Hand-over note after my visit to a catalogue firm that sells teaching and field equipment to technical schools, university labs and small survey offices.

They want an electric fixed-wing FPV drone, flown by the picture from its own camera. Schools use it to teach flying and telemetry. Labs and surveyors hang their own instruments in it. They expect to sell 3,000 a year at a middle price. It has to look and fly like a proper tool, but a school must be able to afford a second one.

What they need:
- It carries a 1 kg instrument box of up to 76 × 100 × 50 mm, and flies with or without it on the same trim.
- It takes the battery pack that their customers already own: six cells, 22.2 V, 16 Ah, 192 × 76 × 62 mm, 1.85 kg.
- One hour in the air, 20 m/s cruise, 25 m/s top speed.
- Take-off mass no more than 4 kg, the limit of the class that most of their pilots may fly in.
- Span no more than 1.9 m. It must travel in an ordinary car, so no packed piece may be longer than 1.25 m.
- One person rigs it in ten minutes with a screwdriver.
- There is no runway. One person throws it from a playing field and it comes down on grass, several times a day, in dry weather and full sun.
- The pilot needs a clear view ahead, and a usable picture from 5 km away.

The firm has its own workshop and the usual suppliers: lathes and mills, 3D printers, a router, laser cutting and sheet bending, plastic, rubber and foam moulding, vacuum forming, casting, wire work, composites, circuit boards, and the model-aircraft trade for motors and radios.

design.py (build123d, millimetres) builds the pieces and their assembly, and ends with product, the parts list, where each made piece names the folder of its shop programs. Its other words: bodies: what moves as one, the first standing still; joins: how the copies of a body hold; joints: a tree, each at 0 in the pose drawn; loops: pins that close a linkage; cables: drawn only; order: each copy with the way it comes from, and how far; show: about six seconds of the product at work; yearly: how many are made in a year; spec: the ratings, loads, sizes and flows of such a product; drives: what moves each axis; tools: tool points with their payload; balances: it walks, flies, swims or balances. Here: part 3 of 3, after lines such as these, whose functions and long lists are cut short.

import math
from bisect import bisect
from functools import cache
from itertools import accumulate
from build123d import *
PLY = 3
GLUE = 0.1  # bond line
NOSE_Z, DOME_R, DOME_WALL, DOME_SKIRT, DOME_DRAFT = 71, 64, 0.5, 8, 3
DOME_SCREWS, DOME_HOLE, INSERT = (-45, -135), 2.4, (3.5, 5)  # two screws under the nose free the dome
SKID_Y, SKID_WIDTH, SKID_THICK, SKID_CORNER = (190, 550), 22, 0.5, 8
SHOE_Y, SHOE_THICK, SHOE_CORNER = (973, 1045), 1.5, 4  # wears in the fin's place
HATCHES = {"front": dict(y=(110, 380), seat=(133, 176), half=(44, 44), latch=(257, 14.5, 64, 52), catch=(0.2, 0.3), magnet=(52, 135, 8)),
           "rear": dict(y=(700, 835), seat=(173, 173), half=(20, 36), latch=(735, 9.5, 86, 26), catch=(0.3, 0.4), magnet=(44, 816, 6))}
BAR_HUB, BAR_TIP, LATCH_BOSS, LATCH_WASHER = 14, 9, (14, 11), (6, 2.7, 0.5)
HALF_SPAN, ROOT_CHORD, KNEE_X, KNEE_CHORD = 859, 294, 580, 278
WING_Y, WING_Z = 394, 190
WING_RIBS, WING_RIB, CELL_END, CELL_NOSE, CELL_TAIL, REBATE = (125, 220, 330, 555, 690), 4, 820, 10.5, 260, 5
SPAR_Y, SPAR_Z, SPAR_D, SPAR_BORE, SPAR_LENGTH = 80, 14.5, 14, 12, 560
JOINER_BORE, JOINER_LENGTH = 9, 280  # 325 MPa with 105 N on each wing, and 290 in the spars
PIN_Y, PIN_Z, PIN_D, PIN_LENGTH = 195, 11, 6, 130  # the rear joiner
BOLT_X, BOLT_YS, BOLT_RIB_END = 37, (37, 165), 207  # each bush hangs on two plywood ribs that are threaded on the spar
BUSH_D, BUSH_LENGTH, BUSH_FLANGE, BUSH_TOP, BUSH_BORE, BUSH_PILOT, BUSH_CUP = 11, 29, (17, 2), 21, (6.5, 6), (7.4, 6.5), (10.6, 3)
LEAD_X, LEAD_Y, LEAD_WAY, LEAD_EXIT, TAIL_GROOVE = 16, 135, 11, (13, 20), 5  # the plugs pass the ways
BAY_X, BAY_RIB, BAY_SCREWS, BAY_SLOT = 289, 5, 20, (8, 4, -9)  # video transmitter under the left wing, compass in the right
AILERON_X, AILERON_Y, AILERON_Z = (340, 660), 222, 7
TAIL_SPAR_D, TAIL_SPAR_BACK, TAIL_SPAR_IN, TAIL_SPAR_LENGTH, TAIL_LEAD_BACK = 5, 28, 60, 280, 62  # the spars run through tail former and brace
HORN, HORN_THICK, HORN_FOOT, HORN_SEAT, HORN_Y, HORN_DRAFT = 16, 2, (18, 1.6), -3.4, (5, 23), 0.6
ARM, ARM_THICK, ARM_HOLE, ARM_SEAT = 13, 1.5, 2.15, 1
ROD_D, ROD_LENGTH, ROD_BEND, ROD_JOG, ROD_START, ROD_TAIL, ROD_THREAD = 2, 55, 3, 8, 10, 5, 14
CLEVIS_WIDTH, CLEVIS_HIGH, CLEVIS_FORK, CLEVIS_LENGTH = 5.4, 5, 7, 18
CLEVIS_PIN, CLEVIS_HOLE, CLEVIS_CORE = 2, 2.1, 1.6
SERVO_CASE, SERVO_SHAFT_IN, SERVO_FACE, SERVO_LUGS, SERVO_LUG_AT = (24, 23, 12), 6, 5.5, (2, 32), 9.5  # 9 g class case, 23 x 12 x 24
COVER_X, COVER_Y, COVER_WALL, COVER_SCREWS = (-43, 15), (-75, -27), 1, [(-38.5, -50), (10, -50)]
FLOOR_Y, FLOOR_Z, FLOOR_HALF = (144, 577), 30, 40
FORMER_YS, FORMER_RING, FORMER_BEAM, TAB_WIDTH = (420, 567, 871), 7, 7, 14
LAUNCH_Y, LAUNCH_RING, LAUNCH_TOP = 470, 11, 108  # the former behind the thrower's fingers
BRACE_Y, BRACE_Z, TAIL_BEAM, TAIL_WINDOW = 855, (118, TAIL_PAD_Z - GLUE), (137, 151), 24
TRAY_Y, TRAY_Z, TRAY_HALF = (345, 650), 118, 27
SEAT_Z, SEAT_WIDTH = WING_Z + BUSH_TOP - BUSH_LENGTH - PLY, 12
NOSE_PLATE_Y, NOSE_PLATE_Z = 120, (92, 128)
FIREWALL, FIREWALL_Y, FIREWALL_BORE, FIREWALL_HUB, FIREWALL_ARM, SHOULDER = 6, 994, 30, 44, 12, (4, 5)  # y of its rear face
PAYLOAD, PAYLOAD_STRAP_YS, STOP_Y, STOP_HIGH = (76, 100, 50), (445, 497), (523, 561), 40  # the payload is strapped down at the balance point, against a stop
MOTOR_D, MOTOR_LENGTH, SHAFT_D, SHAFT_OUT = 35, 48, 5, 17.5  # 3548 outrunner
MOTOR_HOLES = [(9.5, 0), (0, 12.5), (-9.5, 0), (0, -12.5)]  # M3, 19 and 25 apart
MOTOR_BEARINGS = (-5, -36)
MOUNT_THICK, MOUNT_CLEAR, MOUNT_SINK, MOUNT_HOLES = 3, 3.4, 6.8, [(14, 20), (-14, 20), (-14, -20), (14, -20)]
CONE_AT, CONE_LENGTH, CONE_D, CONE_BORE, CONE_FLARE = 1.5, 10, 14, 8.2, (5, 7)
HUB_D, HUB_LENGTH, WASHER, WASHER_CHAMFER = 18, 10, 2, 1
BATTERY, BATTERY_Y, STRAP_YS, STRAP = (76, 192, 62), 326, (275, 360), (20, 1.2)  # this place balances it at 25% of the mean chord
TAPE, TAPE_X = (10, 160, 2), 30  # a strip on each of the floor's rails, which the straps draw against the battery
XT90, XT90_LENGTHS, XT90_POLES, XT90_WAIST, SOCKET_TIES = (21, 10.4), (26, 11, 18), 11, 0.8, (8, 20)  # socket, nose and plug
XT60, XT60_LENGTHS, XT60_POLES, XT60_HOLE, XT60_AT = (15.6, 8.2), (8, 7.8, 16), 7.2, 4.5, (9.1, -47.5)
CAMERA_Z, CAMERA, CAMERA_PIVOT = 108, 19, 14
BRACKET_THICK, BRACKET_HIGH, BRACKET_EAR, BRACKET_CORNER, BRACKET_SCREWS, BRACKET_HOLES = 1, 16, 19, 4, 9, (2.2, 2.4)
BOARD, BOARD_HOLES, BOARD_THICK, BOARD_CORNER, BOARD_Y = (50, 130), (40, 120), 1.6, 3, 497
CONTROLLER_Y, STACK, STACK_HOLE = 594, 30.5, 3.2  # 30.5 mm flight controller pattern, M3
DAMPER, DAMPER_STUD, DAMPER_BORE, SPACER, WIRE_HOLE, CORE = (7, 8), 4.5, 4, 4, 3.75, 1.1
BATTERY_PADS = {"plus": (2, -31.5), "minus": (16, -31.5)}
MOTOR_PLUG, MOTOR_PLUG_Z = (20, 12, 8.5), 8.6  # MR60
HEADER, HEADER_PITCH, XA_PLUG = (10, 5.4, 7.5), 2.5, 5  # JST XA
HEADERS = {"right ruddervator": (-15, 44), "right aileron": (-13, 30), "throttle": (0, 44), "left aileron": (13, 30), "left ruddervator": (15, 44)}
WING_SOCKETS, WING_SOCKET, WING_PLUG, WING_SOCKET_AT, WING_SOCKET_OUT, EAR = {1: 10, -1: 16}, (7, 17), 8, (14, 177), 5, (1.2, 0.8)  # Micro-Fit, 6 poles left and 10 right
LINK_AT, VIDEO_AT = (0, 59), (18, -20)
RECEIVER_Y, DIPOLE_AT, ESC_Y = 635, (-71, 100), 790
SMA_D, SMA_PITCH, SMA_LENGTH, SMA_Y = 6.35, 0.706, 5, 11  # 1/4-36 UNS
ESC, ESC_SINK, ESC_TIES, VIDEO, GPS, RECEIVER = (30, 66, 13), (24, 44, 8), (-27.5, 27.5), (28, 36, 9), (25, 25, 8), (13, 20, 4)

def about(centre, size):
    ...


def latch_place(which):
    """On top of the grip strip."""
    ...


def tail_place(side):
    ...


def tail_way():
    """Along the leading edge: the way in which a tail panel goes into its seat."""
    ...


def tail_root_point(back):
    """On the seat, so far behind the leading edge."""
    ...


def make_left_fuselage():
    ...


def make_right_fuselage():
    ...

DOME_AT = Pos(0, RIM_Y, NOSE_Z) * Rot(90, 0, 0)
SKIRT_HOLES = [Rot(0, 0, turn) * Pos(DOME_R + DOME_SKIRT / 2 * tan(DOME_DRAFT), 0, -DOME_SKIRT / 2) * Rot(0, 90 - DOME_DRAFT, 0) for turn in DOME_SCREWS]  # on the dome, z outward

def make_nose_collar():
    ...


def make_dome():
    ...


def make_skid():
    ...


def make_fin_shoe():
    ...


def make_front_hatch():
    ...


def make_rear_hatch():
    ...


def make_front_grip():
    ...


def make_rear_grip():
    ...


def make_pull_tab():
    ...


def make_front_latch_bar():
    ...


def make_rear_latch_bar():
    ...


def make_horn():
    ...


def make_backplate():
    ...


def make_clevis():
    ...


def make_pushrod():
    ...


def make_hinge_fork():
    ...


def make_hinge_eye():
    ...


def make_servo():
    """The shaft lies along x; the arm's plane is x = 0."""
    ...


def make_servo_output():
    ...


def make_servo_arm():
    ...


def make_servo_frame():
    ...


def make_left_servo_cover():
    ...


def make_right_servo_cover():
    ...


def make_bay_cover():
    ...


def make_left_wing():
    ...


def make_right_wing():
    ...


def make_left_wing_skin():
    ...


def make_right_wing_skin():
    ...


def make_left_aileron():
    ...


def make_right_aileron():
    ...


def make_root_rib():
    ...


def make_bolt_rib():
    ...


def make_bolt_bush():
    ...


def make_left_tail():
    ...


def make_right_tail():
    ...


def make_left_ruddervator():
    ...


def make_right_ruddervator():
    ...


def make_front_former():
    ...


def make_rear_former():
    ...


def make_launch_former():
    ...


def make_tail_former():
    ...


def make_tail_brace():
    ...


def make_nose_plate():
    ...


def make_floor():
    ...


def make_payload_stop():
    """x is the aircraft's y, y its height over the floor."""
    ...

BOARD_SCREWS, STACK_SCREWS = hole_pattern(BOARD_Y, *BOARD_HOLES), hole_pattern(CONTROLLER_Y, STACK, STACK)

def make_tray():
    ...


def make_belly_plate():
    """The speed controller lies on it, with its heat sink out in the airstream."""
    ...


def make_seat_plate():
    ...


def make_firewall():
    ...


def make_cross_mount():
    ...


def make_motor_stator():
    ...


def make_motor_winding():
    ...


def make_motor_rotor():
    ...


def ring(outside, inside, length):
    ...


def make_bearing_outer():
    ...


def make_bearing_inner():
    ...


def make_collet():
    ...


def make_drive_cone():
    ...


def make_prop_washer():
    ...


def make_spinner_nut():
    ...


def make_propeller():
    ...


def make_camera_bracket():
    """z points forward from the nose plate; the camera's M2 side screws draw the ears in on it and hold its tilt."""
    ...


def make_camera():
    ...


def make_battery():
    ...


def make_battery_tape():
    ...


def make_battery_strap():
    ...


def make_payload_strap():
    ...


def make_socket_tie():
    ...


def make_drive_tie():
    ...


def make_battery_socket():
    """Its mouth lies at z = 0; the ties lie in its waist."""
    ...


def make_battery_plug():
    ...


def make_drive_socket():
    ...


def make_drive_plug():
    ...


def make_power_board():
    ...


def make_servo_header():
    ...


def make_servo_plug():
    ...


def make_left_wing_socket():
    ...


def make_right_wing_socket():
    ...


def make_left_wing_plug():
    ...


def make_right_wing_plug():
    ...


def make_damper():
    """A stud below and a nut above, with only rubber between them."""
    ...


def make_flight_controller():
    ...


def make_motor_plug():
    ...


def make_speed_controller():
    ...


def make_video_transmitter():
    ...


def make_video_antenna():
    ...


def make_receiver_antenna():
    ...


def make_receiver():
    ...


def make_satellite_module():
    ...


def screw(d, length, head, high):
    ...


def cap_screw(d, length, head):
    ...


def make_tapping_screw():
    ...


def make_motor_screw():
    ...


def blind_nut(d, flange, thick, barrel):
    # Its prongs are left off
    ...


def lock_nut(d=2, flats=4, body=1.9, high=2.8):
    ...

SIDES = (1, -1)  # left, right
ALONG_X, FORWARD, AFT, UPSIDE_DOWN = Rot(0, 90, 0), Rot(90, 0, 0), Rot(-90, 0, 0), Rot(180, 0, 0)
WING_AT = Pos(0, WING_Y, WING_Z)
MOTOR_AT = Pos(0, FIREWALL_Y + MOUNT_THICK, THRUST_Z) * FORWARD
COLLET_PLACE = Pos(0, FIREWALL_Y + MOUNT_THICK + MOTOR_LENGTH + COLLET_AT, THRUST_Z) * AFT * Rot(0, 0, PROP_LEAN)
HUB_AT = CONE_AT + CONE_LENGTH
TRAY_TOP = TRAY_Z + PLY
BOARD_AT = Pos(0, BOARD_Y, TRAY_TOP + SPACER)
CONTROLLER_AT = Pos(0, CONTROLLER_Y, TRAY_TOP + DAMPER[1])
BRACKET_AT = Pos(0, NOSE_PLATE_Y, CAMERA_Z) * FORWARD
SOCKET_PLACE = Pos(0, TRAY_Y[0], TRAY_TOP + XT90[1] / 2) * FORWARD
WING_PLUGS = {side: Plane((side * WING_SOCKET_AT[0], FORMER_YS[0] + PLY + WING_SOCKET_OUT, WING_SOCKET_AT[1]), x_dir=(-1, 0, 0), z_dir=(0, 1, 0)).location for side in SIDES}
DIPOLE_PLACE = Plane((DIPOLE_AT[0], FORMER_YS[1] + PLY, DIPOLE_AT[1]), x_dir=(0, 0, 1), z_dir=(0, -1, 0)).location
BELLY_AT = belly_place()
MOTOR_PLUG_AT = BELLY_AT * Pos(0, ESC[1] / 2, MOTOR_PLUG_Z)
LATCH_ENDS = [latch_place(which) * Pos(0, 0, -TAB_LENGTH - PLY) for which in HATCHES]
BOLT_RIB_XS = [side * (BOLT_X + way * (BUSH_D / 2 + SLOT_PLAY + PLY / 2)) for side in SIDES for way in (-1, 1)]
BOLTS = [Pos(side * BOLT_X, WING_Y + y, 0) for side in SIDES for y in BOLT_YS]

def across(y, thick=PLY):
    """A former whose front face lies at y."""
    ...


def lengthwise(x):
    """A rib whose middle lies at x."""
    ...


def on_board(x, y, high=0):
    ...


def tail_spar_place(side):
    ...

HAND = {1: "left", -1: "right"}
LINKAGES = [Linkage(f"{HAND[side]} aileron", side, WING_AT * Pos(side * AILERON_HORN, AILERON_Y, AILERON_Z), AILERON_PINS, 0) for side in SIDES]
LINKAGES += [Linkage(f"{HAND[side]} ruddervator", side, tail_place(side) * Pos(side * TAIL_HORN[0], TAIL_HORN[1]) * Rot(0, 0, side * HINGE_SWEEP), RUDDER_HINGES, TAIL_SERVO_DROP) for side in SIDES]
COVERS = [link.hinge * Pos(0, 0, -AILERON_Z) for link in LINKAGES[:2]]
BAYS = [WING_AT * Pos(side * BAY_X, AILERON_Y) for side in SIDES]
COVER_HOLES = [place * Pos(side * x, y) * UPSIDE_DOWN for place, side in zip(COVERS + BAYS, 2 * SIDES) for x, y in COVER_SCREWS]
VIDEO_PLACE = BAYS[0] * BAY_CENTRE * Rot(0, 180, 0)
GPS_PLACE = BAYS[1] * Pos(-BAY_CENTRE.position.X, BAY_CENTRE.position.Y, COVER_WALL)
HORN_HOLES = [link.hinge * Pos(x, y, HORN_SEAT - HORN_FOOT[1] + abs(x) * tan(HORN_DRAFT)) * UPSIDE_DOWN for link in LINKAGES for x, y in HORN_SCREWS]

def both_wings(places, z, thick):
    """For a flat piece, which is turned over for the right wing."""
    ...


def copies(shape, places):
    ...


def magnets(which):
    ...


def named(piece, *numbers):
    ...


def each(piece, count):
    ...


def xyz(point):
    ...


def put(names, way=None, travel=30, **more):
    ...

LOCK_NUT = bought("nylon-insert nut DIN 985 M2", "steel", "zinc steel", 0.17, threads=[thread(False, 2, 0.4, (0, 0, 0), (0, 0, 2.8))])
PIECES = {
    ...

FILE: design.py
    "Horn screw": {"bought": "TAPPING 2.2x9.5"},
    "Latch screw": {"bought": "TAPPING 2.2x9.5"},
    "Latch washer": {"bought": "ISO7089 M2.5"},
    "Video screw": {"bought": "ISO7045 M2x4"},
    "Arm screw": {"bought": "ISO7045 M2x4"},
    "Camera screw": {"bought": "ISO4762 M2x4"},
    "Cover screw": {"bought": "ISO7045 M2x5"},
    "Bracket screw": {"bought": "ISO7045 M2x8"},
    "Bracket nut": LOCK_NUT,
    "Motor screw": {"bought": "ISO10642 M3x8"},  # with thread locker
    "Mount screw": {"bought": "ISO7380 M3x10"},  # with thread locker
    "Board screw": {"bought": "ISO7045 M3x10"},
    "Stack screw": {"bought": "ISO7045 M3x5"},
}

LEFT, RIGHT, FRONT, REAR, UP, DOWN = (1, 0, 0), (-1, 0, 0), (0, -1, 0), (0, 1, 0), (0, 0, 1), (0, 0, -1)
HALVES = ["Left fuselage half-1", "Right fuselage half-1"]
PANELS = ["Left wing-1", "Right wing-1", "Left tail panel-1", "Right tail panel-1"]
FORMERS = ["Front former-1", "Rear former-1"]
WING_SOCKET_COPIES, WING_PLUG_COPIES = (["Left wing " + part, "Right wing " + part] for part in ("socket-1", "plug-1"))
ROTATING = ["Motor rotor-1", *each("Motor bearing inner", 2)]
STANDING = ["Motor stator-1", "Motor winding-1", *each("Motor bearing outer", 2)]
SKIRT_WAYS = [Plane(DOME_AT * place).z_dir for place in SKIRT_HOLES]
SERVO_TORQUE, SERVO_SPEED, PROP_RPM = 0.3, 430, 13500

bodies = {"airframe": HALVES, "propeller": [*ROTATING, "Collet-1", "Drive cone-1", "Propeller-1", "Propeller washer-1", "Spinner nut-1"]}
joints = [{"name": "propeller", "type": "hinge", "on": "airframe", "moves": "propeller", "at": xyz(MOTOR_AT), "axis": REAR}]
drives = [{"joint": "propeller", "by": ["Motor stator-1", "Motor rotor-1"], "rated": 0.45, "peak": 0.7, "speed": 6 * PROP_RPM}]
loops, order = [], []
joins = [[*HALVES, "glue"], ["Collet-1", "Motor rotor-1", "clamp"]]  # the spinner nut, at 3 N m, draws the slit collet into its cone; the propeller's drag tightens it
joins += [["Main joiner-1", "Wing spar-1", "glue"], ["Rear joiner-1", "Root rib-1", "glue"]]  # the right wing slides on and off
joins += [[piece, half, "glue"] for half in HALVES
          for piece in ("Nose collar-1", "Skid-1", "Fin shoe-1", "Belly plate-1", "Floor-1", "Nose plate-1", "Firewall-1", "Launch former-1", "Tail former-1", "Tail brace-1", *FORMERS)]
joins += [["Floor-1", piece, "glue"] for piece in ("Launch former-1", "Payload stop-1")]
joins += [[piece, former, "glue"] for former in FORMERS for piece in ("Floor-1", "Tray-1", *each("Seat plate", 2))]
joins += [[f"Wing nut-{n}", f"Seat plate-{(n + 1) // 2}", "glue"] for n in range(1, 5)]
joins += [[nut, "Firewall-1", "glue"] for nut in each("Firewall nut", 4)] + [[nut, "Tray-1", "glue"] for nut in each("Tray nut", 8)]
joins += [[insert, "Nose collar-1", "glue"] for insert in each("Dome insert", 2)] + [[socket, "Power board-1", "solder"] for socket in ("Drive socket-1", *each("Servo header", 5))]
joins += [[*pair, "glue"] for pair in (("Receiver-1", "Tray-1"), ("Receiver antenna-1", FORMERS[1]), ("Satellite module-1", "Bay cover-2"))]  # double-sided tape, which peels off
joins += [[*pair, "press"] for pair in (("Battery plug-1", "Battery socket-1"), ("Drive plug-1", "Drive socket-1"), ("Motor plug-1", "Speed controller-1"))]  # plugged in, and held by their contact springs
joins += [[*pair, "snap"] for pair in (*zip(each("Servo plug", 5), each("Servo header", 5)), *zip(WING_PLUG_COPIES, WING_SOCKET_COPIES), *zip(WING_SOCKET_COPIES, 2 * FORMERS[:1]))]
joins += [[tie, piece, "tie"] for name, held in (("Battery strap", ("Battery-1", "Floor-1")), ("Payload strap", ("Floor-1",)), ("Socket tie", ("Battery socket-1", "Tray-1")), ("Drive tie", ("Speed controller-1", "Belly plate-1")))
          for tie in each(name, 2) for piece in held]
joins += [[tape, "Floor-1", "glue"] for tape in each("Battery tape", 2)]  # its loop half sticks to the battery and comes away with it

for n, which in enumerate(HATCHES, 1):
    end, up = which.capitalize(), Plane(latch_place(which)).z_dir
    lid, strip, upper, lower = f"{end} hatch-1", f"{end} grip strip-1", named(f"{end} magnet", 1, 2), named(f"{end} magnet", 3, 4)
    knob, *under = bodies[f"{which} latch"] = [f"Pull tab-{n}", f"{end} latch bar-1", f"Latch washer-{n}", f"Latch screw-{n}"]
    joints.append({"name": f"{which} latch", "type": "hinge", "on": "airframe", "moves": f"{which} latch", "at": xyz(latch_place(which)), "axis": xyz(up), "holds_by": [under[0], HALVES[0]]})
    joins.append([strip, lid, "glue"])
    for a, b, half in zip(upper, lower, HALVES):
        joins += [[a, lid, "glue"], [b, half, "glue"], [a, b, "magnet"]]
    order.append({"group": f"{which} hatch", "steps": [put(lid), put(strip, UP), put(upper, -up), put(knob, up, 40), *(put(piece, -up) for piece in under)]})

for n, (link, wing) in enumerate(zip(LINKAGES, PANELS), 1):
    name, surface, pins = link.name, f"{link.name.capitalize()}-1", range(3 * n - 2, 3 * n + 1)
    forks, eyes, outward = named("Hinge fork", *pins), named("Hinge eye", *pins), link.axis * link.side
    servo, output, arm, arm_screw, pushrod, clevis, clevis_screw, clevis_nut, horn, backplate = (
        f"{piece}-{n}" for piece in ("Servo", "Servo output", "Servo arm", "Arm screw", "Pushrod", "Clevis", "Clevis screw", "Clevis nut", "Horn", "Backplate"))
    pair = 2 * n - 1, 2 * n
    bodies |= {name: [surface, horn, backplate, *named("Horn screw", *pair), *eyes], f"{name} servo": [output, arm, arm_screw], f"{name} rod": [pushrod, clevis, clevis_screw, clevis_nut]}
    # The servo's and the rod's hinges don't turn all round: the loop swings them 32 degrees at most, of the servo's 60 each way
    joints += [{"name": name, "type": "hinge", "on": "airframe", "moves": name, "at": xyz(link.hinges[1]), "axis": xyz(link.axis), "range": [-20, 25 if n <= 2 else 20]},
               {"name": f"{name} servo", "type": "hinge", "on": "airframe", "moves": f"{name} servo", "at": xyz(link.servo), "axis": xyz(link.axis)},
               {"name": f"{name} rod", "type": "hinge", "on": f"{name} servo", "moves": f"{name} rod", "at": xyz(link.crank), "axis": xyz(link.axis)}]
    loops.append({"between": [f"{name} rod", name], "at": xyz(link.clevis), "axis": xyz(link.axis)})
    drives.append({"joint": name, "by": [servo, output], "rated": round(SERVO_TORQUE * HORN / ARM, 2), "peak": round(SERVO_TORQUE * HORN / ARM, 2), "speed": round(SERVO_SPEED * ARM / HORN)})
    joins += [[horn, surface, "glue"], [servo, wing, "glue"], *([fork, wing, "glue"] for fork in forks), *([eye, surface, "glue"] for eye in eyes)]
    joins.append([arm, output, "press"])  # pushed onto a spline, drawn plain, and held by its screw
    order += [{"group": name, "steps": [put(surface), put(horn, -link.up), put(backplate, link.up), put(named("Horn screw", *pair), -link.up), *(put([fork, eye], -link.aft) for fork, eye in zip(forks, eyes))]},
              {"group": f"{name} rod", "steps": [put(pushrod), put(arm, along=pushrod), put(clevis, Plane(link.clevis).y_dir)]},
              {"group": f"{name} servo", "steps": [put([servo, output]), put(f"@{name} rod", outward), put(arm_screw, outward)]}]
    controls = [put(f"@{name}", link.aft, 80), put(f"@{name} servo", -link.up, 40), put(clevis_screw, outward, 12), put(clevis_nut, -outward, 12)]
    hand = HAND[link.side]
    if n <= 2:
        skin, spar, bushes, ribs = f"{hand.capitalize()} wing skin-1", f"Wing spar-{n}", named("Bolt bush", *pair), [*named("Bolt rib", *pair[::-1]), f"Root rib-{n}"]
        joins += [[piece, wing, "glue"] for piece in (skin, spar, *ribs, *bushes)] + [[rib, piece, "glue"] for rib in ribs for piece in (spar, skin)] + [[bush, rib, "glue"] for bush in bushes for rib in ribs[:2]]
        frames = n, n + 2  # of the servo and of the bay
        for k in frames:
            nuts = named("Cover nut", 2 * k - 1, 2 * k)
            joins += [[f"Servo frame-{k}", piece, "glue"] for piece in (wing, *nuts)]
            order.append({"group": f"frame {k}", "steps": [put(f"Servo frame-{k}"), put(nuts, UP)]})
        radio = [put("Video transmitter-1", DOWN), put(each("Video screw", 2), UP), put("Video antenna-1", DOWN)] if n == 1 else [put("Satellite module-1", UP)]
        # The leads are laid in the open wing, and the skin closes it
        order += [{"group": f"{hand} spar", "steps": [put(spar), *(put(rib, -outward, 60) for rib in ribs)]}, {"group": f"{hand} bay", "steps": [put(f"Bay cover-{n}"), *radio]},
                  {"group": f"{hand} wing", "steps": [put(wing), put(f"@{hand} spar", DOWN, 50), *(put(f"@frame {k}", DOWN) for k in frames), *controls, put(skin, DOWN, 60), put(bushes, UP, 50),
                                                      put(f"{hand.capitalize()} servo cover-1", DOWN), put(f"@{hand} bay", DOWN), *(put(named("Cover screw", 2 * k - 1, 2 * k), DOWN) for k in frames)]}]
    else:
        spar = f"Tail spar-{n - 2}"
        joins += [[spar, piece, "glue"] for piece in (wing, "Tail former-1", "Tail brace-1")] + [[wing, HALVES[n - 3], "glue"]]
        order.append({"group": f"{hand} tail", "steps": [put(wing), put(spar, -link.up), *controls]})

BELLY_UP, BELLY_AFT = Plane(BELLY_AT).z_dir, Plane(BELLY_AT).y_dir
order += [
    *({"group": f"seat {n}", "steps": [put(f"Seat plate-{n}"), put(named("Wing nut", 2 * n - 1, 2 * n), DOWN)]} for n in (1, 2)),
    {"group": "tray", "steps": [put("Tray-1"), put(each("Tray nut", 8), DOWN)]},
    {"group": "power board", "steps": [put("Power board-1"), put(["Drive socket-1", *each("Servo header", 5)], UP)]},
    {"group": "frame", "steps": [
        put("Front former-1"), put(WING_SOCKET_COPIES, REAR), put("@seat 1", REAR), put("@seat 2", REAR), put("Rear former-1", REAR), put("Receiver antenna-1", REAR),
        put("Floor-1", path=[[0, 0, 5], [0, -200, 0]]), put("Launch former-1", DOWN, 120), put("Payload stop-1", UP, 180), put(each("Battery tape", 2), UP),
        put(each("Battery strap", 2) + each("Payload strap", 2), in_place="threaded"), put("@tray", path=[[0, 0, 6], [0, 250, 0]])]},
    {"group": "camera", "steps": [put("Nose plate-1"), put("Camera bracket-1", FRONT), put(each("Bracket screw", 2), FRONT), put(each("Bracket nut", 2), REAR),
                                  put("Camera-1", FRONT), put("Camera screw-1", LEFT), put("Camera screw-2", RIGHT)]},
    {"group": "firewall", "steps": [put("Firewall-1"), put(each("Firewall nut", 4), FRONT)]},
    {"group": "motor", "steps": [put(STANDING + ROTATING), put("Cross mount-1", FRONT), put(each("Motor screw", 4), FRONT)]},
    {"group": "wing", "steps": [put("@left wing"), put(["Main joiner-1", "Rear joiner-1"], RIGHT, JOINER_LENGTH), put("@right wing", RIGHT, JOINER_LENGTH)]},
    put(HALVES[0]), *(put(piece, RIGHT, 200) for piece in ("@frame", "@camera", "Tail brace-1", "Tail former-1", "@firewall", HALVES[1])),
    put(["Skid-1", "Fin shoe-1"], DOWN), put("Belly plate-1", -BELLY_UP), put(named("Front magnet", 3, 4) + named("Rear magnet", 3, 4), UP),
    put("Nose collar-1", FRONT, 40), *(put(f"Dome insert-{n}", way) for n, way in enumerate(SKIRT_WAYS, 1)),
    put("Dome-1", FRONT), *(put(f"Dome screw-{n}", way) for n, way in enumerate(SKIRT_WAYS, 1)),
    *(put(f"@{HAND[side]} tail", Plane(tail_spar_place(side)).z_dir, 100) for side in SIDES),
    # The electrics go in, and come out again, through the saddle and the hatches
    *(put(pieces, UP, 100) for pieces in (each("Spacer", 4), "@power board", each("Board screw", 4), each("Damper", 4), "Flight controller-1", each("Stack screw", 4), "Receiver-1", each("Servo plug", 5), "Drive plug-1", "Battery socket-1")),
    put("Speed controller-1", path=[xyz(BELLY_UP * 12), [0, 3, 0], [0, 0, 170]]), put(each("Socket tie", 2) + each("Drive tie", 2), in_place="tied"),
    put("@motor", REAR, 70), put(each("Mount screw", 4), REAR, 60), put("Motor plug-1", path=[xyz(BELLY_AFT * 8), [0, 0, 20], [0, -40, 0], [0, 0, 140]]), put("Collet-1", REAR),
    *(put(piece, REAR, 45) for piece in ("Drive cone-1", "Propeller-1", "Propeller washer-1", "Spinner nut-1")),
    put(WING_PLUG_COPIES, path=[[0, 25, 0], [0, 0, 40]]), put("@wing", UP, 60), put(each("Wing bolt", 4), UP, 50),
    put("Battery-1", path=[[0, 0, 0.5], [0, -80, 0], [0, 0, 180]]), put("Battery plug-1", path=[[0, -15, 0], [0, 0, 90]]),
    put("@front hatch", UP, 40), put("@rear hatch", UP, 40),
]


def route(leaves, points, enters):
    """These points, each with its way: given at the two ends, and smooth between them."""
    points = [p.position if isinstance(p, Location) else Vector(p) for p in points]
    ways = [Vector(leaves), *((b - a).normalized() + (c - b).normalized() for a, b, c in zip(points, points[1:], points[2:])), Vector(enters)]
    return [(p, way.normalized()) for p, way in zip(points, ways)]


def core(d, colour, stations):
    return {"d": d, "finish": f"{colour} rubber", "through": [["airframe", xyz(p), xyz(way)] for p, way in stations]}


def cable(d, colour, *run):
    return core(d, colour, route(*run))


def ribbon(colours, flat, *run):
    """Cores side by side, which leave their first point lying along "flat"."""
    stations, flat = [], Vector(flat)
    for p, way in route(*run):
        flat = (flat - way * flat.dot(way)).normalized()
        stations.append((p, way, flat * (CORE + GLUE)))
    return [core(CORE, colour, [(p + step * (k - (len(colours) - 1) / 2), way) for p, way, step in stations]) for k, colour in enumerate(colours)]


def on_controller(x, y, high=2):
    return CONTROLLER_AT * Pos(x, y, BOARD_THICK + high)


def to_plug(name, way):
    """The last points of a lead that comes from aft (way 1) or ahead (-1) down into that plug."""
    x, y = HEADERS[name]
    return [on_board(x, y + 10 * way, HEADER[2] + XA_PLUG + 10), on_board(x, y, HEADER[2] + XA_PLUG)]

def to_wing_plug(side, lane):
    """Along the wing's lead way, out at the root, and round a loop that lets the wing lie 70 further aft while it is plugged in."""
    y, z, (x, high) = WING_Y + LEAD_Y, LEAD_Z + lane, WING_SOCKET_AT
    run = [(WING_RIBS[1] + 3, y, z), (WING_RIBS[1] - 12, y, z), (BOLT_X, y, z), (LEAD_X + 10, y, z), (LEAD_X + 3 - lane, y, WING_Z - 3), (22 - lane, y + 15, 172), (13.5, y + 30 - lane, 172), (5 + lane, y + 17, 172), (7 + lane, 500, 175),
           (x - 1 + lane, 455, high), (x - 1 + lane, WING_PLUGS[side].position.Y + WING_PLUG, high)]
    return [(side * u, v, w) for u, v, w in run]


def from_wing_socket(x, radius):
    """Forward out of a wing socket, and back under the former's beam."""
    y, z = WING_PLUGS[1].position.Y - WING_SOCKET[1], WING_SOCKET_AT[1] - 8
    return [(x, y, z + radius), (x, y - radius, z), (x, y, z - radius)]


def servo_lead(link):
    return link.servo * Pos(-SERVO_FACE - SERVO_CASE[0], 0 if "aileron" in link.name else 5.5, 0)


def in_tail_groove(side, along):
    point = tail_root_point(TAIL_LEAD_BACK) + tail_way() * along
    return tail_place(side) * Pos(side * point.X, point.Y, -2.5)


# Supply rails, and what hangs on them
# 22.2 V, 35 A rated and 53 A peak: battery -> XT90-S plug under the front hatch, the hard disconnect -> 12 AWG -> 60 A fuse -> shunts -> XT60 plug -> 70 A speed controller -> MR60 plug -> three phase leads -> motor
# Each converter has a slow fuse of its own, fed ahead of the drive's, so the surfaces still steer when that one blows
# 5 V, 5 A: servo converter -> four servos (0.8 A stalled, each) by their plugs, the ailerons' through the wing plugs
# 5 V, 2 A (0.3 A used): avionics converter -> flight controller by the link lead, and from it the receiver and, through the right wing plug, the satellite module
# 12 V, 1.5 A (0.85 A used): video converter -> video transmitter through the left wing plug; -> camera by the link lead and the flight controller
# Signals: the flight controller reads volts and amps and sends five pulse channels through the link lead; the middle plug is the throttle, which the arming switch and the launch lock block
# The pack has no protection board, as flight packs don't: the fuses, the speed controller's cut-off and the voltage alarm guard it, and it is charged outside
# The JST GH plugs on the link, video, camera and radio leads, and the pack's balance lead, are left off
BATTERY_NOSE, LEAD_Z = BATTERY_Y - BATTERY[1] / 2, WING_Z + AILERON_Z - 0.5
SERVO_CORES, VIDEO_CORES, GPS_CORES = ("brown", "red", "orange"), ("black", "red", "yellow"), ("black", "red", "green", "white", "blue", "yellow")
cables = []
for pole, colour, way in (("plus", "red", -1), ("minus", "black", 1)):
    x, z, pad, drive = way * XT90_POLES / 2, SOCKET_PLACE.position.Z, BATTERY_PADS[pole], XT60_AT[0] + way * XT60_POLES / 2
    cables += [cable(4.5, colour, FRONT, [(x, BATTERY_NOSE, 76), (x, BATTERY_NOSE - 21, 97), (x, BATTERY_NOSE - 3, 120), (x, 270, z), (x, TRAY_Y[0] - XT90_LENGTHS[2], z)], REAR),
               cable(4.5, colour, REAR, [(x, TRAY_Y[0] + XT90_LENGTHS[0], z), (4 + 10 * way, 408, 137), on_board(pad[0] + 7 * way, pad[1] - 20, 20.5), on_board(*pad)], DOWN),
               cable(4.5, colour, UP, [on_board(drive, XT60_AT[1], XT60_LENGTHS[0] + XT60_LENGTHS[2]), (drive + 9, 466, 170), (33 + 3 * way, 505, 160), (42 + 2.5 * way, 570, 142), (38 + 2.5 * way, 660, 92),
                                       BELLY_AT * Pos(10 + 3 * way, -64, 13), BELLY_AT * Pos(4 + 3 * way, -ESC[1] / 2, 7)], BELLY_AFT)]
cables += [cable(3.2, colour, BELLY_AFT, [MOTOR_PLUG_AT * Pos(1.8 * x, MOTOR_PLUG[1]), (1.8 * x, 872, 86), (x, 930, 138), (x, 964, 160), (x, FIREWALL_Y - 7, 164), MOTOR_AT * Pos(x, MOTOR_D / 2 - 0.3, -4)], DOWN)
           for x, colour in ((-3.6, "red"), (0, "black"), (3.6, "yellow"))]
for link in LINKAGES:
    side, inward = link.side, link.axis * -link.side
    if "aileron" in link.name:
        x = side * WING_SOCKET_AT[0]
        run = [(side * 412, WING_Y + AILERON_Y - ROD_LENGTH, LEAD_Z), *((side * u, WING_Y + LEAD_Y, LEAD_Z) for u in (355, 325)), *to_wing_plug(side, 0)]
        cables += ribbon(SERVO_CORES, link.aft, inward, [servo_lead(link), *run], FRONT)
        cables += ribbon(SERVO_CORES, LEFT, FRONT, [*from_wing_socket(x, 9.5), (5 * side - 8, 448, 156), (8 * side - 3, 485, 151), *to_plug(link.name, -1)], DOWN)
    else:
        run = [in_tail_groove(side, 8), in_tail_groove(side, -14), (side * 20, 894, 150), (side * 12, 872, 158), (side * 13, 845, 156), (side * 17, 780, 143), (side * 18, 690, 145), (side * 15, 590, 150)]
        cables += ribbon(SERVO_CORES, link.aft, inward, [servo_lead(link), *run, *to_plug(link.name, 1)], DOWN)
VIDEO_LEAD, GPS_LEAD = (VIDEO_PLACE * Pos(0, BAY_SLOT[2])).position, (GPS_PLACE * Pos(GPS[0] / 2, 0, 3)).position
cables += [
    *ribbon(VIDEO_CORES, REAR, UP, [VIDEO_LEAD, (VIDEO_LEAD.X - 9, VIDEO_LEAD.Y, LEAD_Z + 2), (248, VIDEO_LEAD.Y - 5, LEAD_Z + 2), (236, WING_Y + LEAD_Y + 4, LEAD_Z + 2), *to_wing_plug(1, 2)], FRONT),
    *ribbon(GPS_CORES, REAR, LEFT, [GPS_LEAD, (-246, GPS_LEAD.Y - 8, LEAD_Z + 2), (-236, WING_Y + LEAD_Y + 4, LEAD_Z + 2), *to_wing_plug(-1, 2)], FRONT),
    *ribbon(VIDEO_CORES[:2], LEFT, FRONT, [*from_wing_socket(WING_SOCKET_AT[0] + 1, 6.5), (0, 446, 159), (9, 466, 151), on_board(*VIDEO_AT, 4)], DOWN),
    cable(CORE, VIDEO_CORES[2], FRONT, [*from_wing_socket(WING_SOCKET_AT[0] - 1, 6.5), (-3, 448, 160), (14, 500, 156), (25, 545, 146), (29, 584, 134), on_controller(18, 0)], RIGHT),
    *ribbon(GPS_CORES, LEFT, FRONT, [*from_wing_socket(-WING_SOCKET_AT[0], 6.5), (-21, 450, 161), (-28, 520, 150), (-33, 580, 138), on_controller(-18, 3)], LEFT),
    *ribbon(("black", "red", "white"), LEFT, -BELLY_AFT, [BELLY_AT * Pos(-8, -ESC[1] / 2, 7), (-9, 728, 48), (-8, 690, 100), (-4, 655, 143), (0, 590, 154), *to_plug("throttle", 1)], DOWN),
    cable(3, "black", UP, [on_board(*LINK_AT, 4), on_controller(0, -26.5, 14), on_controller(0, -15.5, 4)], DOWN),
    *ribbon(("black", "red", "green", "white"), LEFT, REAR, [on_controller(0, 18), (0, RECEIVER_Y - RECEIVER[1] / 2, TRAY_TOP + 2)], REAR),
    cable(CORE, "grey", REAR, [(-3, RECEIVER_Y + RECEIVER[1] / 2, TRAY_TOP + 2), (-14, 655, 123), (-32, 638, 118), (-50, 590, 104), DIPOLE_PLACE * Pos(0, -5.5, -1.5)], RIGHT),
    *ribbon(VIDEO_CORES, LEFT, DOWN, [(0, NOSE_PLATE_Y - CAMERA_PIVOT + 4, CAMERA_Z - CAMERA / 2), (-8, 120, 85), (-55, 150, 87), (-71, 200, 92), (-73, 300, 95),
                                      (-71, 380, 96), (-60, 422, 98), (-44, 450, 114), (-35, 500, 129), (-30, 575, 131), on_controller(-18, -4)], LEFT),  # taped along the wall
]

product = {
    "name": "Fixed-wing FPV drone",
    "yearly": 3000,
    "pieces": PIECES,
    "bodies": bodies,
    "joins": joins,
    "joints": joints,
    "loops": loops,
    "drives": drives,
    "cables": cables,
    "order": order,
    "balances": True,
    "tools": [{"on": "Floor-1", "at": [0, LAUNCH_Y, FLOOR_Z + PLY], "payload_kg": 1}],
    "show": [{"move": {"propeller": 720, "left aileron": 25, "right aileron": -20}, "seconds": 1.2, "steady": True},
             {"move": {"propeller": 1800, "left aileron": -20, "right aileron": 25, "left ruddervator": 20, "right ruddervator": -20}, "seconds": 1.5, "steady": True},
             {"move": {"propeller": 2880, "left aileron": 0, "right aileron": 0, "left ruddervator": -20, "right ruddervator": -20}, "seconds": 1.2, "steady": True},
             {"move": {"propeller": 3960, "left ruddervator": 20, "right ruddervator": 20}, "seconds": 1.2, "steady": True},
             {"move": {"propeller": 4680, "left ruddervator": 0, "right ruddervator": 0}, "seconds": 1, "steady": True}],
    "spec": {"size": [2 * HALF_SPAN, 1100, None], "grams": 3250, "volts": 22.2, "watts": 284, "run_hours": 1,
             # Loads: the hardest pull-up at 25 m/s (4.6 g with the payload) on the spars and the floor; a tail panel's greatest lift; the full thrust. The watts are the mean over a flight
             "loads": [*({"on": f"Wing spar-{n}", "newtons": 105, "way": UP, "at": [side * 380, WING_Y + SPAR_Y, WING_Z + SPAR_Z]} for n, side in enumerate(SIDES, 1)),
                       {"on": "Floor-1", "newtons": 84, "way": DOWN, "at": [0, BATTERY_Y, FLOOR_Z + PLY]},
                       {"on": "Floor-1", "newtons": 45, "way": DOWN, "at": [0, LAUNCH_Y, FLOOR_Z + PLY]},
                       {"on": "Tail spar-1", "newtons": 15, "way": xyz(LINKAGES[2].up), "at": xyz(tail_spar_place(1) * Pos(0, 0, TAIL_SPAR_IN + 135))},
                       {"on": "Cross mount-1", "newtons": 21, "way": FRONT, "at": xyz(MOTOR_AT * Pos(*MOTOR_HOLES[0]))}]},
}

if __name__ == "__main__":
    assembly = Compound(children=[
        make_left_fuselage(),  # Left fuselage half-1
        make_right_fuselage(),  # Right fuselage half-1
        make_nose_collar(),  # Nose collar-1
        DOME_AT * make_dome(),  # Dome-1
        *copies(ring(INSERT[0], 2, INSERT[1]), [DOME_AT * place * Pos(0, 0, -DOME_WALL - INSERT[1] - 0.02) for place in SKIRT_HOLES]),  # Dome insert
        *copies(screw(2, 5, 4, 1.6), [DOME_AT * place for place in SKIRT_HOLES]),  # Dome screw
        Pos(0, sum(SKID_Y) / 2, 0) * make_skid(),  # Skid-1
        Pos(0, sum(SHOE_Y) / 2, 0) * make_fin_shoe(),  # Fin shoe-1
        make_front_hatch(),  # Front hatch-1
        make_rear_hatch(),  # Rear hatch-1
        latch_place("front") * Pos(0, 0, -PLY) * make_front_grip(),  # Front grip strip-1
        latch_place("rear") * Pos(0, 0, -PLY) * make_rear_grip(),  # Rear grip strip-1
        *copies(make_pull_tab(), [latch_place(which) for which in HATCHES]),  # Pull tab
        LATCH_ENDS[0] * make_front_latch_bar(),  # Front latch bar-1
        LATCH_ENDS[1] * make_rear_latch_bar(),  # Rear latch bar-1
        *copies(ring(*LATCH_WASHER), [place * Pos(0, 0, -LATCH_WASHER[2]) for place in LATCH_ENDS]),  # Latch washer
        *copies(make_tapping_screw(), [place * Pos(0, 0, -LATCH_WASHER[2]) * UPSIDE_DOWN for place in LATCH_ENDS]),  # Latch screw
        *magnets("front"),  # Front magnet
        *magnets("rear"),  # Rear magnet
        Pos(0, 0, FLOOR_Z) * make_floor(),  # Floor-1
        Pos(0, 0, FLOOR_Z + PLY) * lengthwise(0) * make_payload_stop(),  # Payload stop-1
        Pos(0, 0, TRAY_Z) * make_tray(),  # Tray-1
        *copies(blind_nut(3, 8, 1, PLY), [hole * Pos(0, 0, TRAY_Z) for hole in BOARD_SCREWS + STACK_SCREWS]),  # Tray nut
        across(FORMER_YS[0]) * make_front_former(),  # Front former-1
        across(LAUNCH_Y) * make_launch_former(),  # Launch former-1
        across(FORMER_YS[1]) * make_rear_former(),  # Rear former-1
        across(FORMER_YS[2]) * make_tail_former(),  # Tail former-1
        across(BRACE_Y) * make_tail_brace(),  # Tail brace-1
        BELLY_AT * Pos(0, 0, -PLY) * make_belly_plate(),  # Belly plate-1
        across(NOSE_PLATE_Y) * make_nose_plate(),  # Nose plate-1
        across(FIREWALL_Y - FIREWALL, FIREWALL) * make_firewall(),  # Firewall-1
        *copies(make_seat_plate(), [Pos(side * BOLT_X, 0, SEAT_Z) for side in SIDES]),  # Seat plate
        *copies(blind_nut(5, 15, 1.2, 9), [place * Pos(0, 0, SEAT_Z) for place in BOLTS]),  # Wing nut
        *copies(blind_nut(3, 8, 1, 5), [MOTOR_AT * Pos(x, y, MOUNT_THICK + FIREWALL) * UPSIDE_DOWN for x, y in MOUNT_HOLES]),  # Firewall nut
        WING_AT * make_left_wing(),  # Left wing-1
        WING_AT * make_right_wing(),  # Right wing-1
        WING_AT * make_left_wing_skin(),  # Left wing skin-1
        WING_AT * make_right_wing_skin(),  # Right wing skin-1
        WING_AT * make_left_aileron(),  # Left aileron-1
        WING_AT * make_right_aileron(),  # Right aileron-1
        *copies(make_root_rib(), [WING_AT * lengthwise(side * PLY / 2) for side in SIDES]),  # Root rib
        *copies(make_bolt_rib(), [WING_AT * lengthwise(x) for x in BOLT_RIB_XS]),  # Bolt rib
        *copies(ring(SPAR_D, SPAR_BORE, SPAR_LENGTH), [WING_AT * Pos(x, SPAR_Y, SPAR_Z) * ALONG_X for x in (0, -SPAR_LENGTH)]),  # Wing spar
        WING_AT * Pos(-JOINER_LENGTH / 2, SPAR_Y, SPAR_Z) * ALONG_X * ring(SPAR_BORE - 0.1, JOINER_BORE, JOINER_LENGTH),  # Main joiner-1
        WING_AT * Pos(-PIN_LENGTH / 2, PIN_Y, PIN_Z) * ALONG_X * ring(PIN_D, PIN_D - 2, PIN_LENGTH),  # Rear joiner-1
        *copies(make_bolt_bush(), [place * Pos(0, 0, WING_Z + BUSH_TOP) for place in BOLTS]),  # Bolt bush
        *copies(screw(5, 35, 9.5, 3.7), [place * Pos(0, 0, WING_Z + BUSH_TOP) for place in BOLTS]),  # Wing bolt
        tail_place(1) * make_left_tail(),  # Left tail panel-1
        tail_place(-1) * make_right_tail(),  # Right tail panel-1
        tail_place(1) * make_left_ruddervator(),  # Left ruddervator-1
        tail_place(-1) * make_right_ruddervator(),  # Right ruddervator-1
        *copies(ring(TAIL_SPAR_D, TAIL_SPAR_D - 2, TAIL_SPAR_LENGTH), [tail_spar_place(side) for side in SIDES]),  # Tail spar
        *copies(make_hinge_fork(), [place for link in LINKAGES for place in link.hinges]),  # Hinge fork
        *copies(make_hinge_eye(), [place for link in LINKAGES for place in link.hinges]),  # Hinge eye
        *copies(make_horn(), [link.hinge for link in LINKAGES]),  # Horn
        *copies(make_backplate(), [link.hinge for link in LINKAGES]),  # Backplate
        *copies(make_tapping_screw(), HORN_HOLES),  # Horn screw
        *copies(make_servo(), [link.servo for link in LINKAGES]),  # Servo
        *copies(make_servo_output(), [link.arm for link in LINKAGES]),  # Servo output
        *copies(make_servo_arm(), [link.arm for link in LINKAGES]),  # Servo arm
        *copies(screw(2, 4, 4, 1.6), [link.arm * Pos(ARM_SEAT, 0, 0) * ALONG_X for link in LINKAGES]),  # Arm screw
        *copies(make_pushrod(), [link.rod for link in LINKAGES]),  # Pushrod
        *copies(make_clevis(), [link.clevis for link in LINKAGES]),  # Clevis
        *copies(screw(CLEVIS_PIN, 10, 4, 1.6), [link.rod * Pos(CLEVIS_WIDTH / 2, 0, 0) * ALONG_X for link in LINKAGES]),  # Clevis screw
        *copies(lock_nut(), [link.rod * Pos(-CLEVIS_WIDTH / 2, 0, 0) * ALONG_X * UPSIDE_DOWN for link in LINKAGES]),  # Clevis nut
        *copies(make_servo_frame(), both_wings(COVERS, COVER_WALL, PLY) + both_wings(BAYS, COVER_WALL, PLY)),  # Servo frame
        *copies(make_bay_cover(), both_wings(BAYS, 0, COVER_WALL)),  # Bay cover
        COVERS[0] * make_left_servo_cover(),  # Left servo cover-1
        COVERS[1] * make_right_servo_cover(),  # Right servo cover-1
        *copies(screw(2, 5, 4, 1.6), COVER_HOLES),  # Cover screw
        *copies(blind_nut(2, 7, 0.6, PLY), [place * Pos(0, 0, -COVER_WALL - PLY) for place in COVER_HOLES]),  # Cover nut
        MOTOR_AT * make_cross_mount(),  # Cross mount-1
        MOTOR_AT * make_motor_stator(),  # Motor stator-1
        MOTOR_AT * make_motor_winding(),  # Motor winding-1
        MOTOR_AT * make_motor_rotor(),  # Motor rotor-1
        *copies(make_bearing_outer(), [MOTOR_AT * Pos(0, 0, z) for z in MOTOR_BEARINGS]),  # Motor bearing outer
        *copies(make_bearing_inner(), [MOTOR_AT * Pos(0, 0, z) for z in MOTOR_BEARINGS]),  # Motor bearing inner
        *copies(make_motor_screw(), [MOTOR_AT * Pos(x, y, MOUNT_THICK) for x, y in MOTOR_HOLES]),  # Motor screw
        *copies(screw(3, 10, 5.7, 1.65), [MOTOR_AT * Pos(x, y) * UPSIDE_DOWN for x, y in MOUNT_HOLES]),  # Mount screw
        COLLET_PLACE * make_collet(),  # Collet-1
        COLLET_PLACE * Pos(0, 0, CONE_AT) * make_drive_cone(),  # Drive cone-1
        COLLET_PLACE * Pos(0, 0, HUB_AT + HUB_LENGTH / 2) * make_propeller(),  # Propeller-1
        COLLET_PLACE * Pos(0, 0, HUB_AT + HUB_LENGTH) * make_prop_washer(),  # Propeller washer-1
        COLLET_PLACE * Pos(0, 0, HUB_AT + HUB_LENGTH + WASHER) * make_spinner_nut(),  # Spinner nut-1
        BRACKET_AT * make_camera_bracket(),  # Camera bracket-1
        BRACKET_AT * Pos(0, 0, CAMERA_PIVOT) * make_camera(),  # Camera-1
        *copies(cap_screw(2, 4, 3.8), [BRACKET_AT * Pos(0, 0, CAMERA_PIVOT) * Rot(0, 90 * side, 0) * Pos(0, 0, CAMERA / 2 + BRACKET_THICK) for side in SIDES]),  # Camera screw
        *copies(screw(2, 8, 4, 1.6), [BRACKET_AT * Pos(side * BRACKET_SCREWS / 2, 0, BRACKET_THICK) for side in SIDES]),  # Bracket screw
        *copies(lock_nut(), [BRACKET_AT * Pos(side * BRACKET_SCREWS / 2, 0, -PLY) * UPSIDE_DOWN for side in SIDES]),  # Bracket nut
        *copies(make_battery_tape(), [Pos(side * TAPE_X, BATTERY_Y, FLOOR_Z + PLY) for side in SIDES]),  # Battery tape
        Pos(0, BATTERY_Y, FLOOR_Z + PLY + TAPE[2]) * make_battery(),  # Battery-1
        *copies(make_battery_strap(), [Pos(0, y, FLOOR_Z + PLY) for y in STRAP_YS]),  # Battery strap
        *copies(make_payload_strap(), [Pos(0, y, FLOOR_Z + PLY) for y in PAYLOAD_STRAP_YS]),  # Payload strap
        SOCKET_PLACE * make_battery_socket(),  # Battery socket-1
        SOCKET_PLACE * make_battery_plug(),  # Battery plug-1
        *copies(make_socket_tie(), [Pos(0, TRAY_Y[0] + y, TRAY_TOP) for y in SOCKET_TIES]),  # Socket tie
        BOARD_AT * make_power_board(),  # Power board-1
        *copies(ring(7, STACK_HOLE, SPACER), [hole * Pos(0, 0, TRAY_TOP) for hole in BOARD_SCREWS]),  # Spacer
        *copies(screw(3, 10, 5.6, 2.4), [hole * Pos(0, 0, TRAY_TOP + SPACER + BOARD_THICK) for hole in BOARD_SCREWS]),  # Board screw
        on_board(*XT60_AT) * make_drive_socket(),  # Drive socket-1
        on_board(*XT60_AT, XT60_LENGTHS[0]) * make_drive_plug(),  # Drive plug-1
        *copies(make_servo_header(), [on_board(*at, HEADER[2]) for at in HEADERS.values()]),  # Servo header
        *copies(make_servo_plug(), [on_board(*at, HEADER[2]) for at in HEADERS.values()]),  # Servo plug
        WING_PLUGS[1] * make_left_wing_socket(),  # Left wing socket-1
        WING_PLUGS[-1] * make_right_wing_socket(),  # Right wing socket-1
        WING_PLUGS[1] * make_left_wing_plug(),  # Left wing plug-1
        WING_PLUGS[-1] * make_right_wing_plug(),  # Right wing plug-1
        CONTROLLER_AT * make_flight_controller(),  # Flight controller-1
        *copies(make_damper(), [hole * Pos(0, 0, TRAY_TOP) for hole in STACK_SCREWS]),  # Damper
        *copies(screw(3, 5, 5.6, 2.4), [hole * Pos(0, 0, TRAY_TOP + DAMPER[1] + BOARD_THICK) for hole in STACK_SCREWS]),  # Stack screw
        Pos(0, RECEIVER_Y, TRAY_TOP) * make_receiver(),  # Receiver-1
        DIPOLE_PLACE * make_receiver_antenna(),  # Receiver antenna-1
        GPS_PLACE * make_satellite_module(),  # Satellite module-1
        VIDEO_PLACE * make_video_transmitter(),  # Video transmitter-1
        VIDEO_PLACE * Pos(0, SMA_Y, VIDEO[2]) * make_video_antenna(),  # Video antenna-1
        *copies(screw(2, 4, 4, 1.6), [VIDEO_PLACE * Pos(x, 0, -COVER_WALL) * UPSIDE_DOWN for x in about(0, BAY_SCREWS)]),  # Video screw
        BELLY_AT * make_speed_controller(),  # Speed controller-1
        *copies(make_drive_tie(), [BELLY_AT * Pos(0, y) for y in ESC_TIES]),  # Drive tie
        MOTOR_PLUG_AT * make_motor_plug(),  # Motor plug-1
    ])
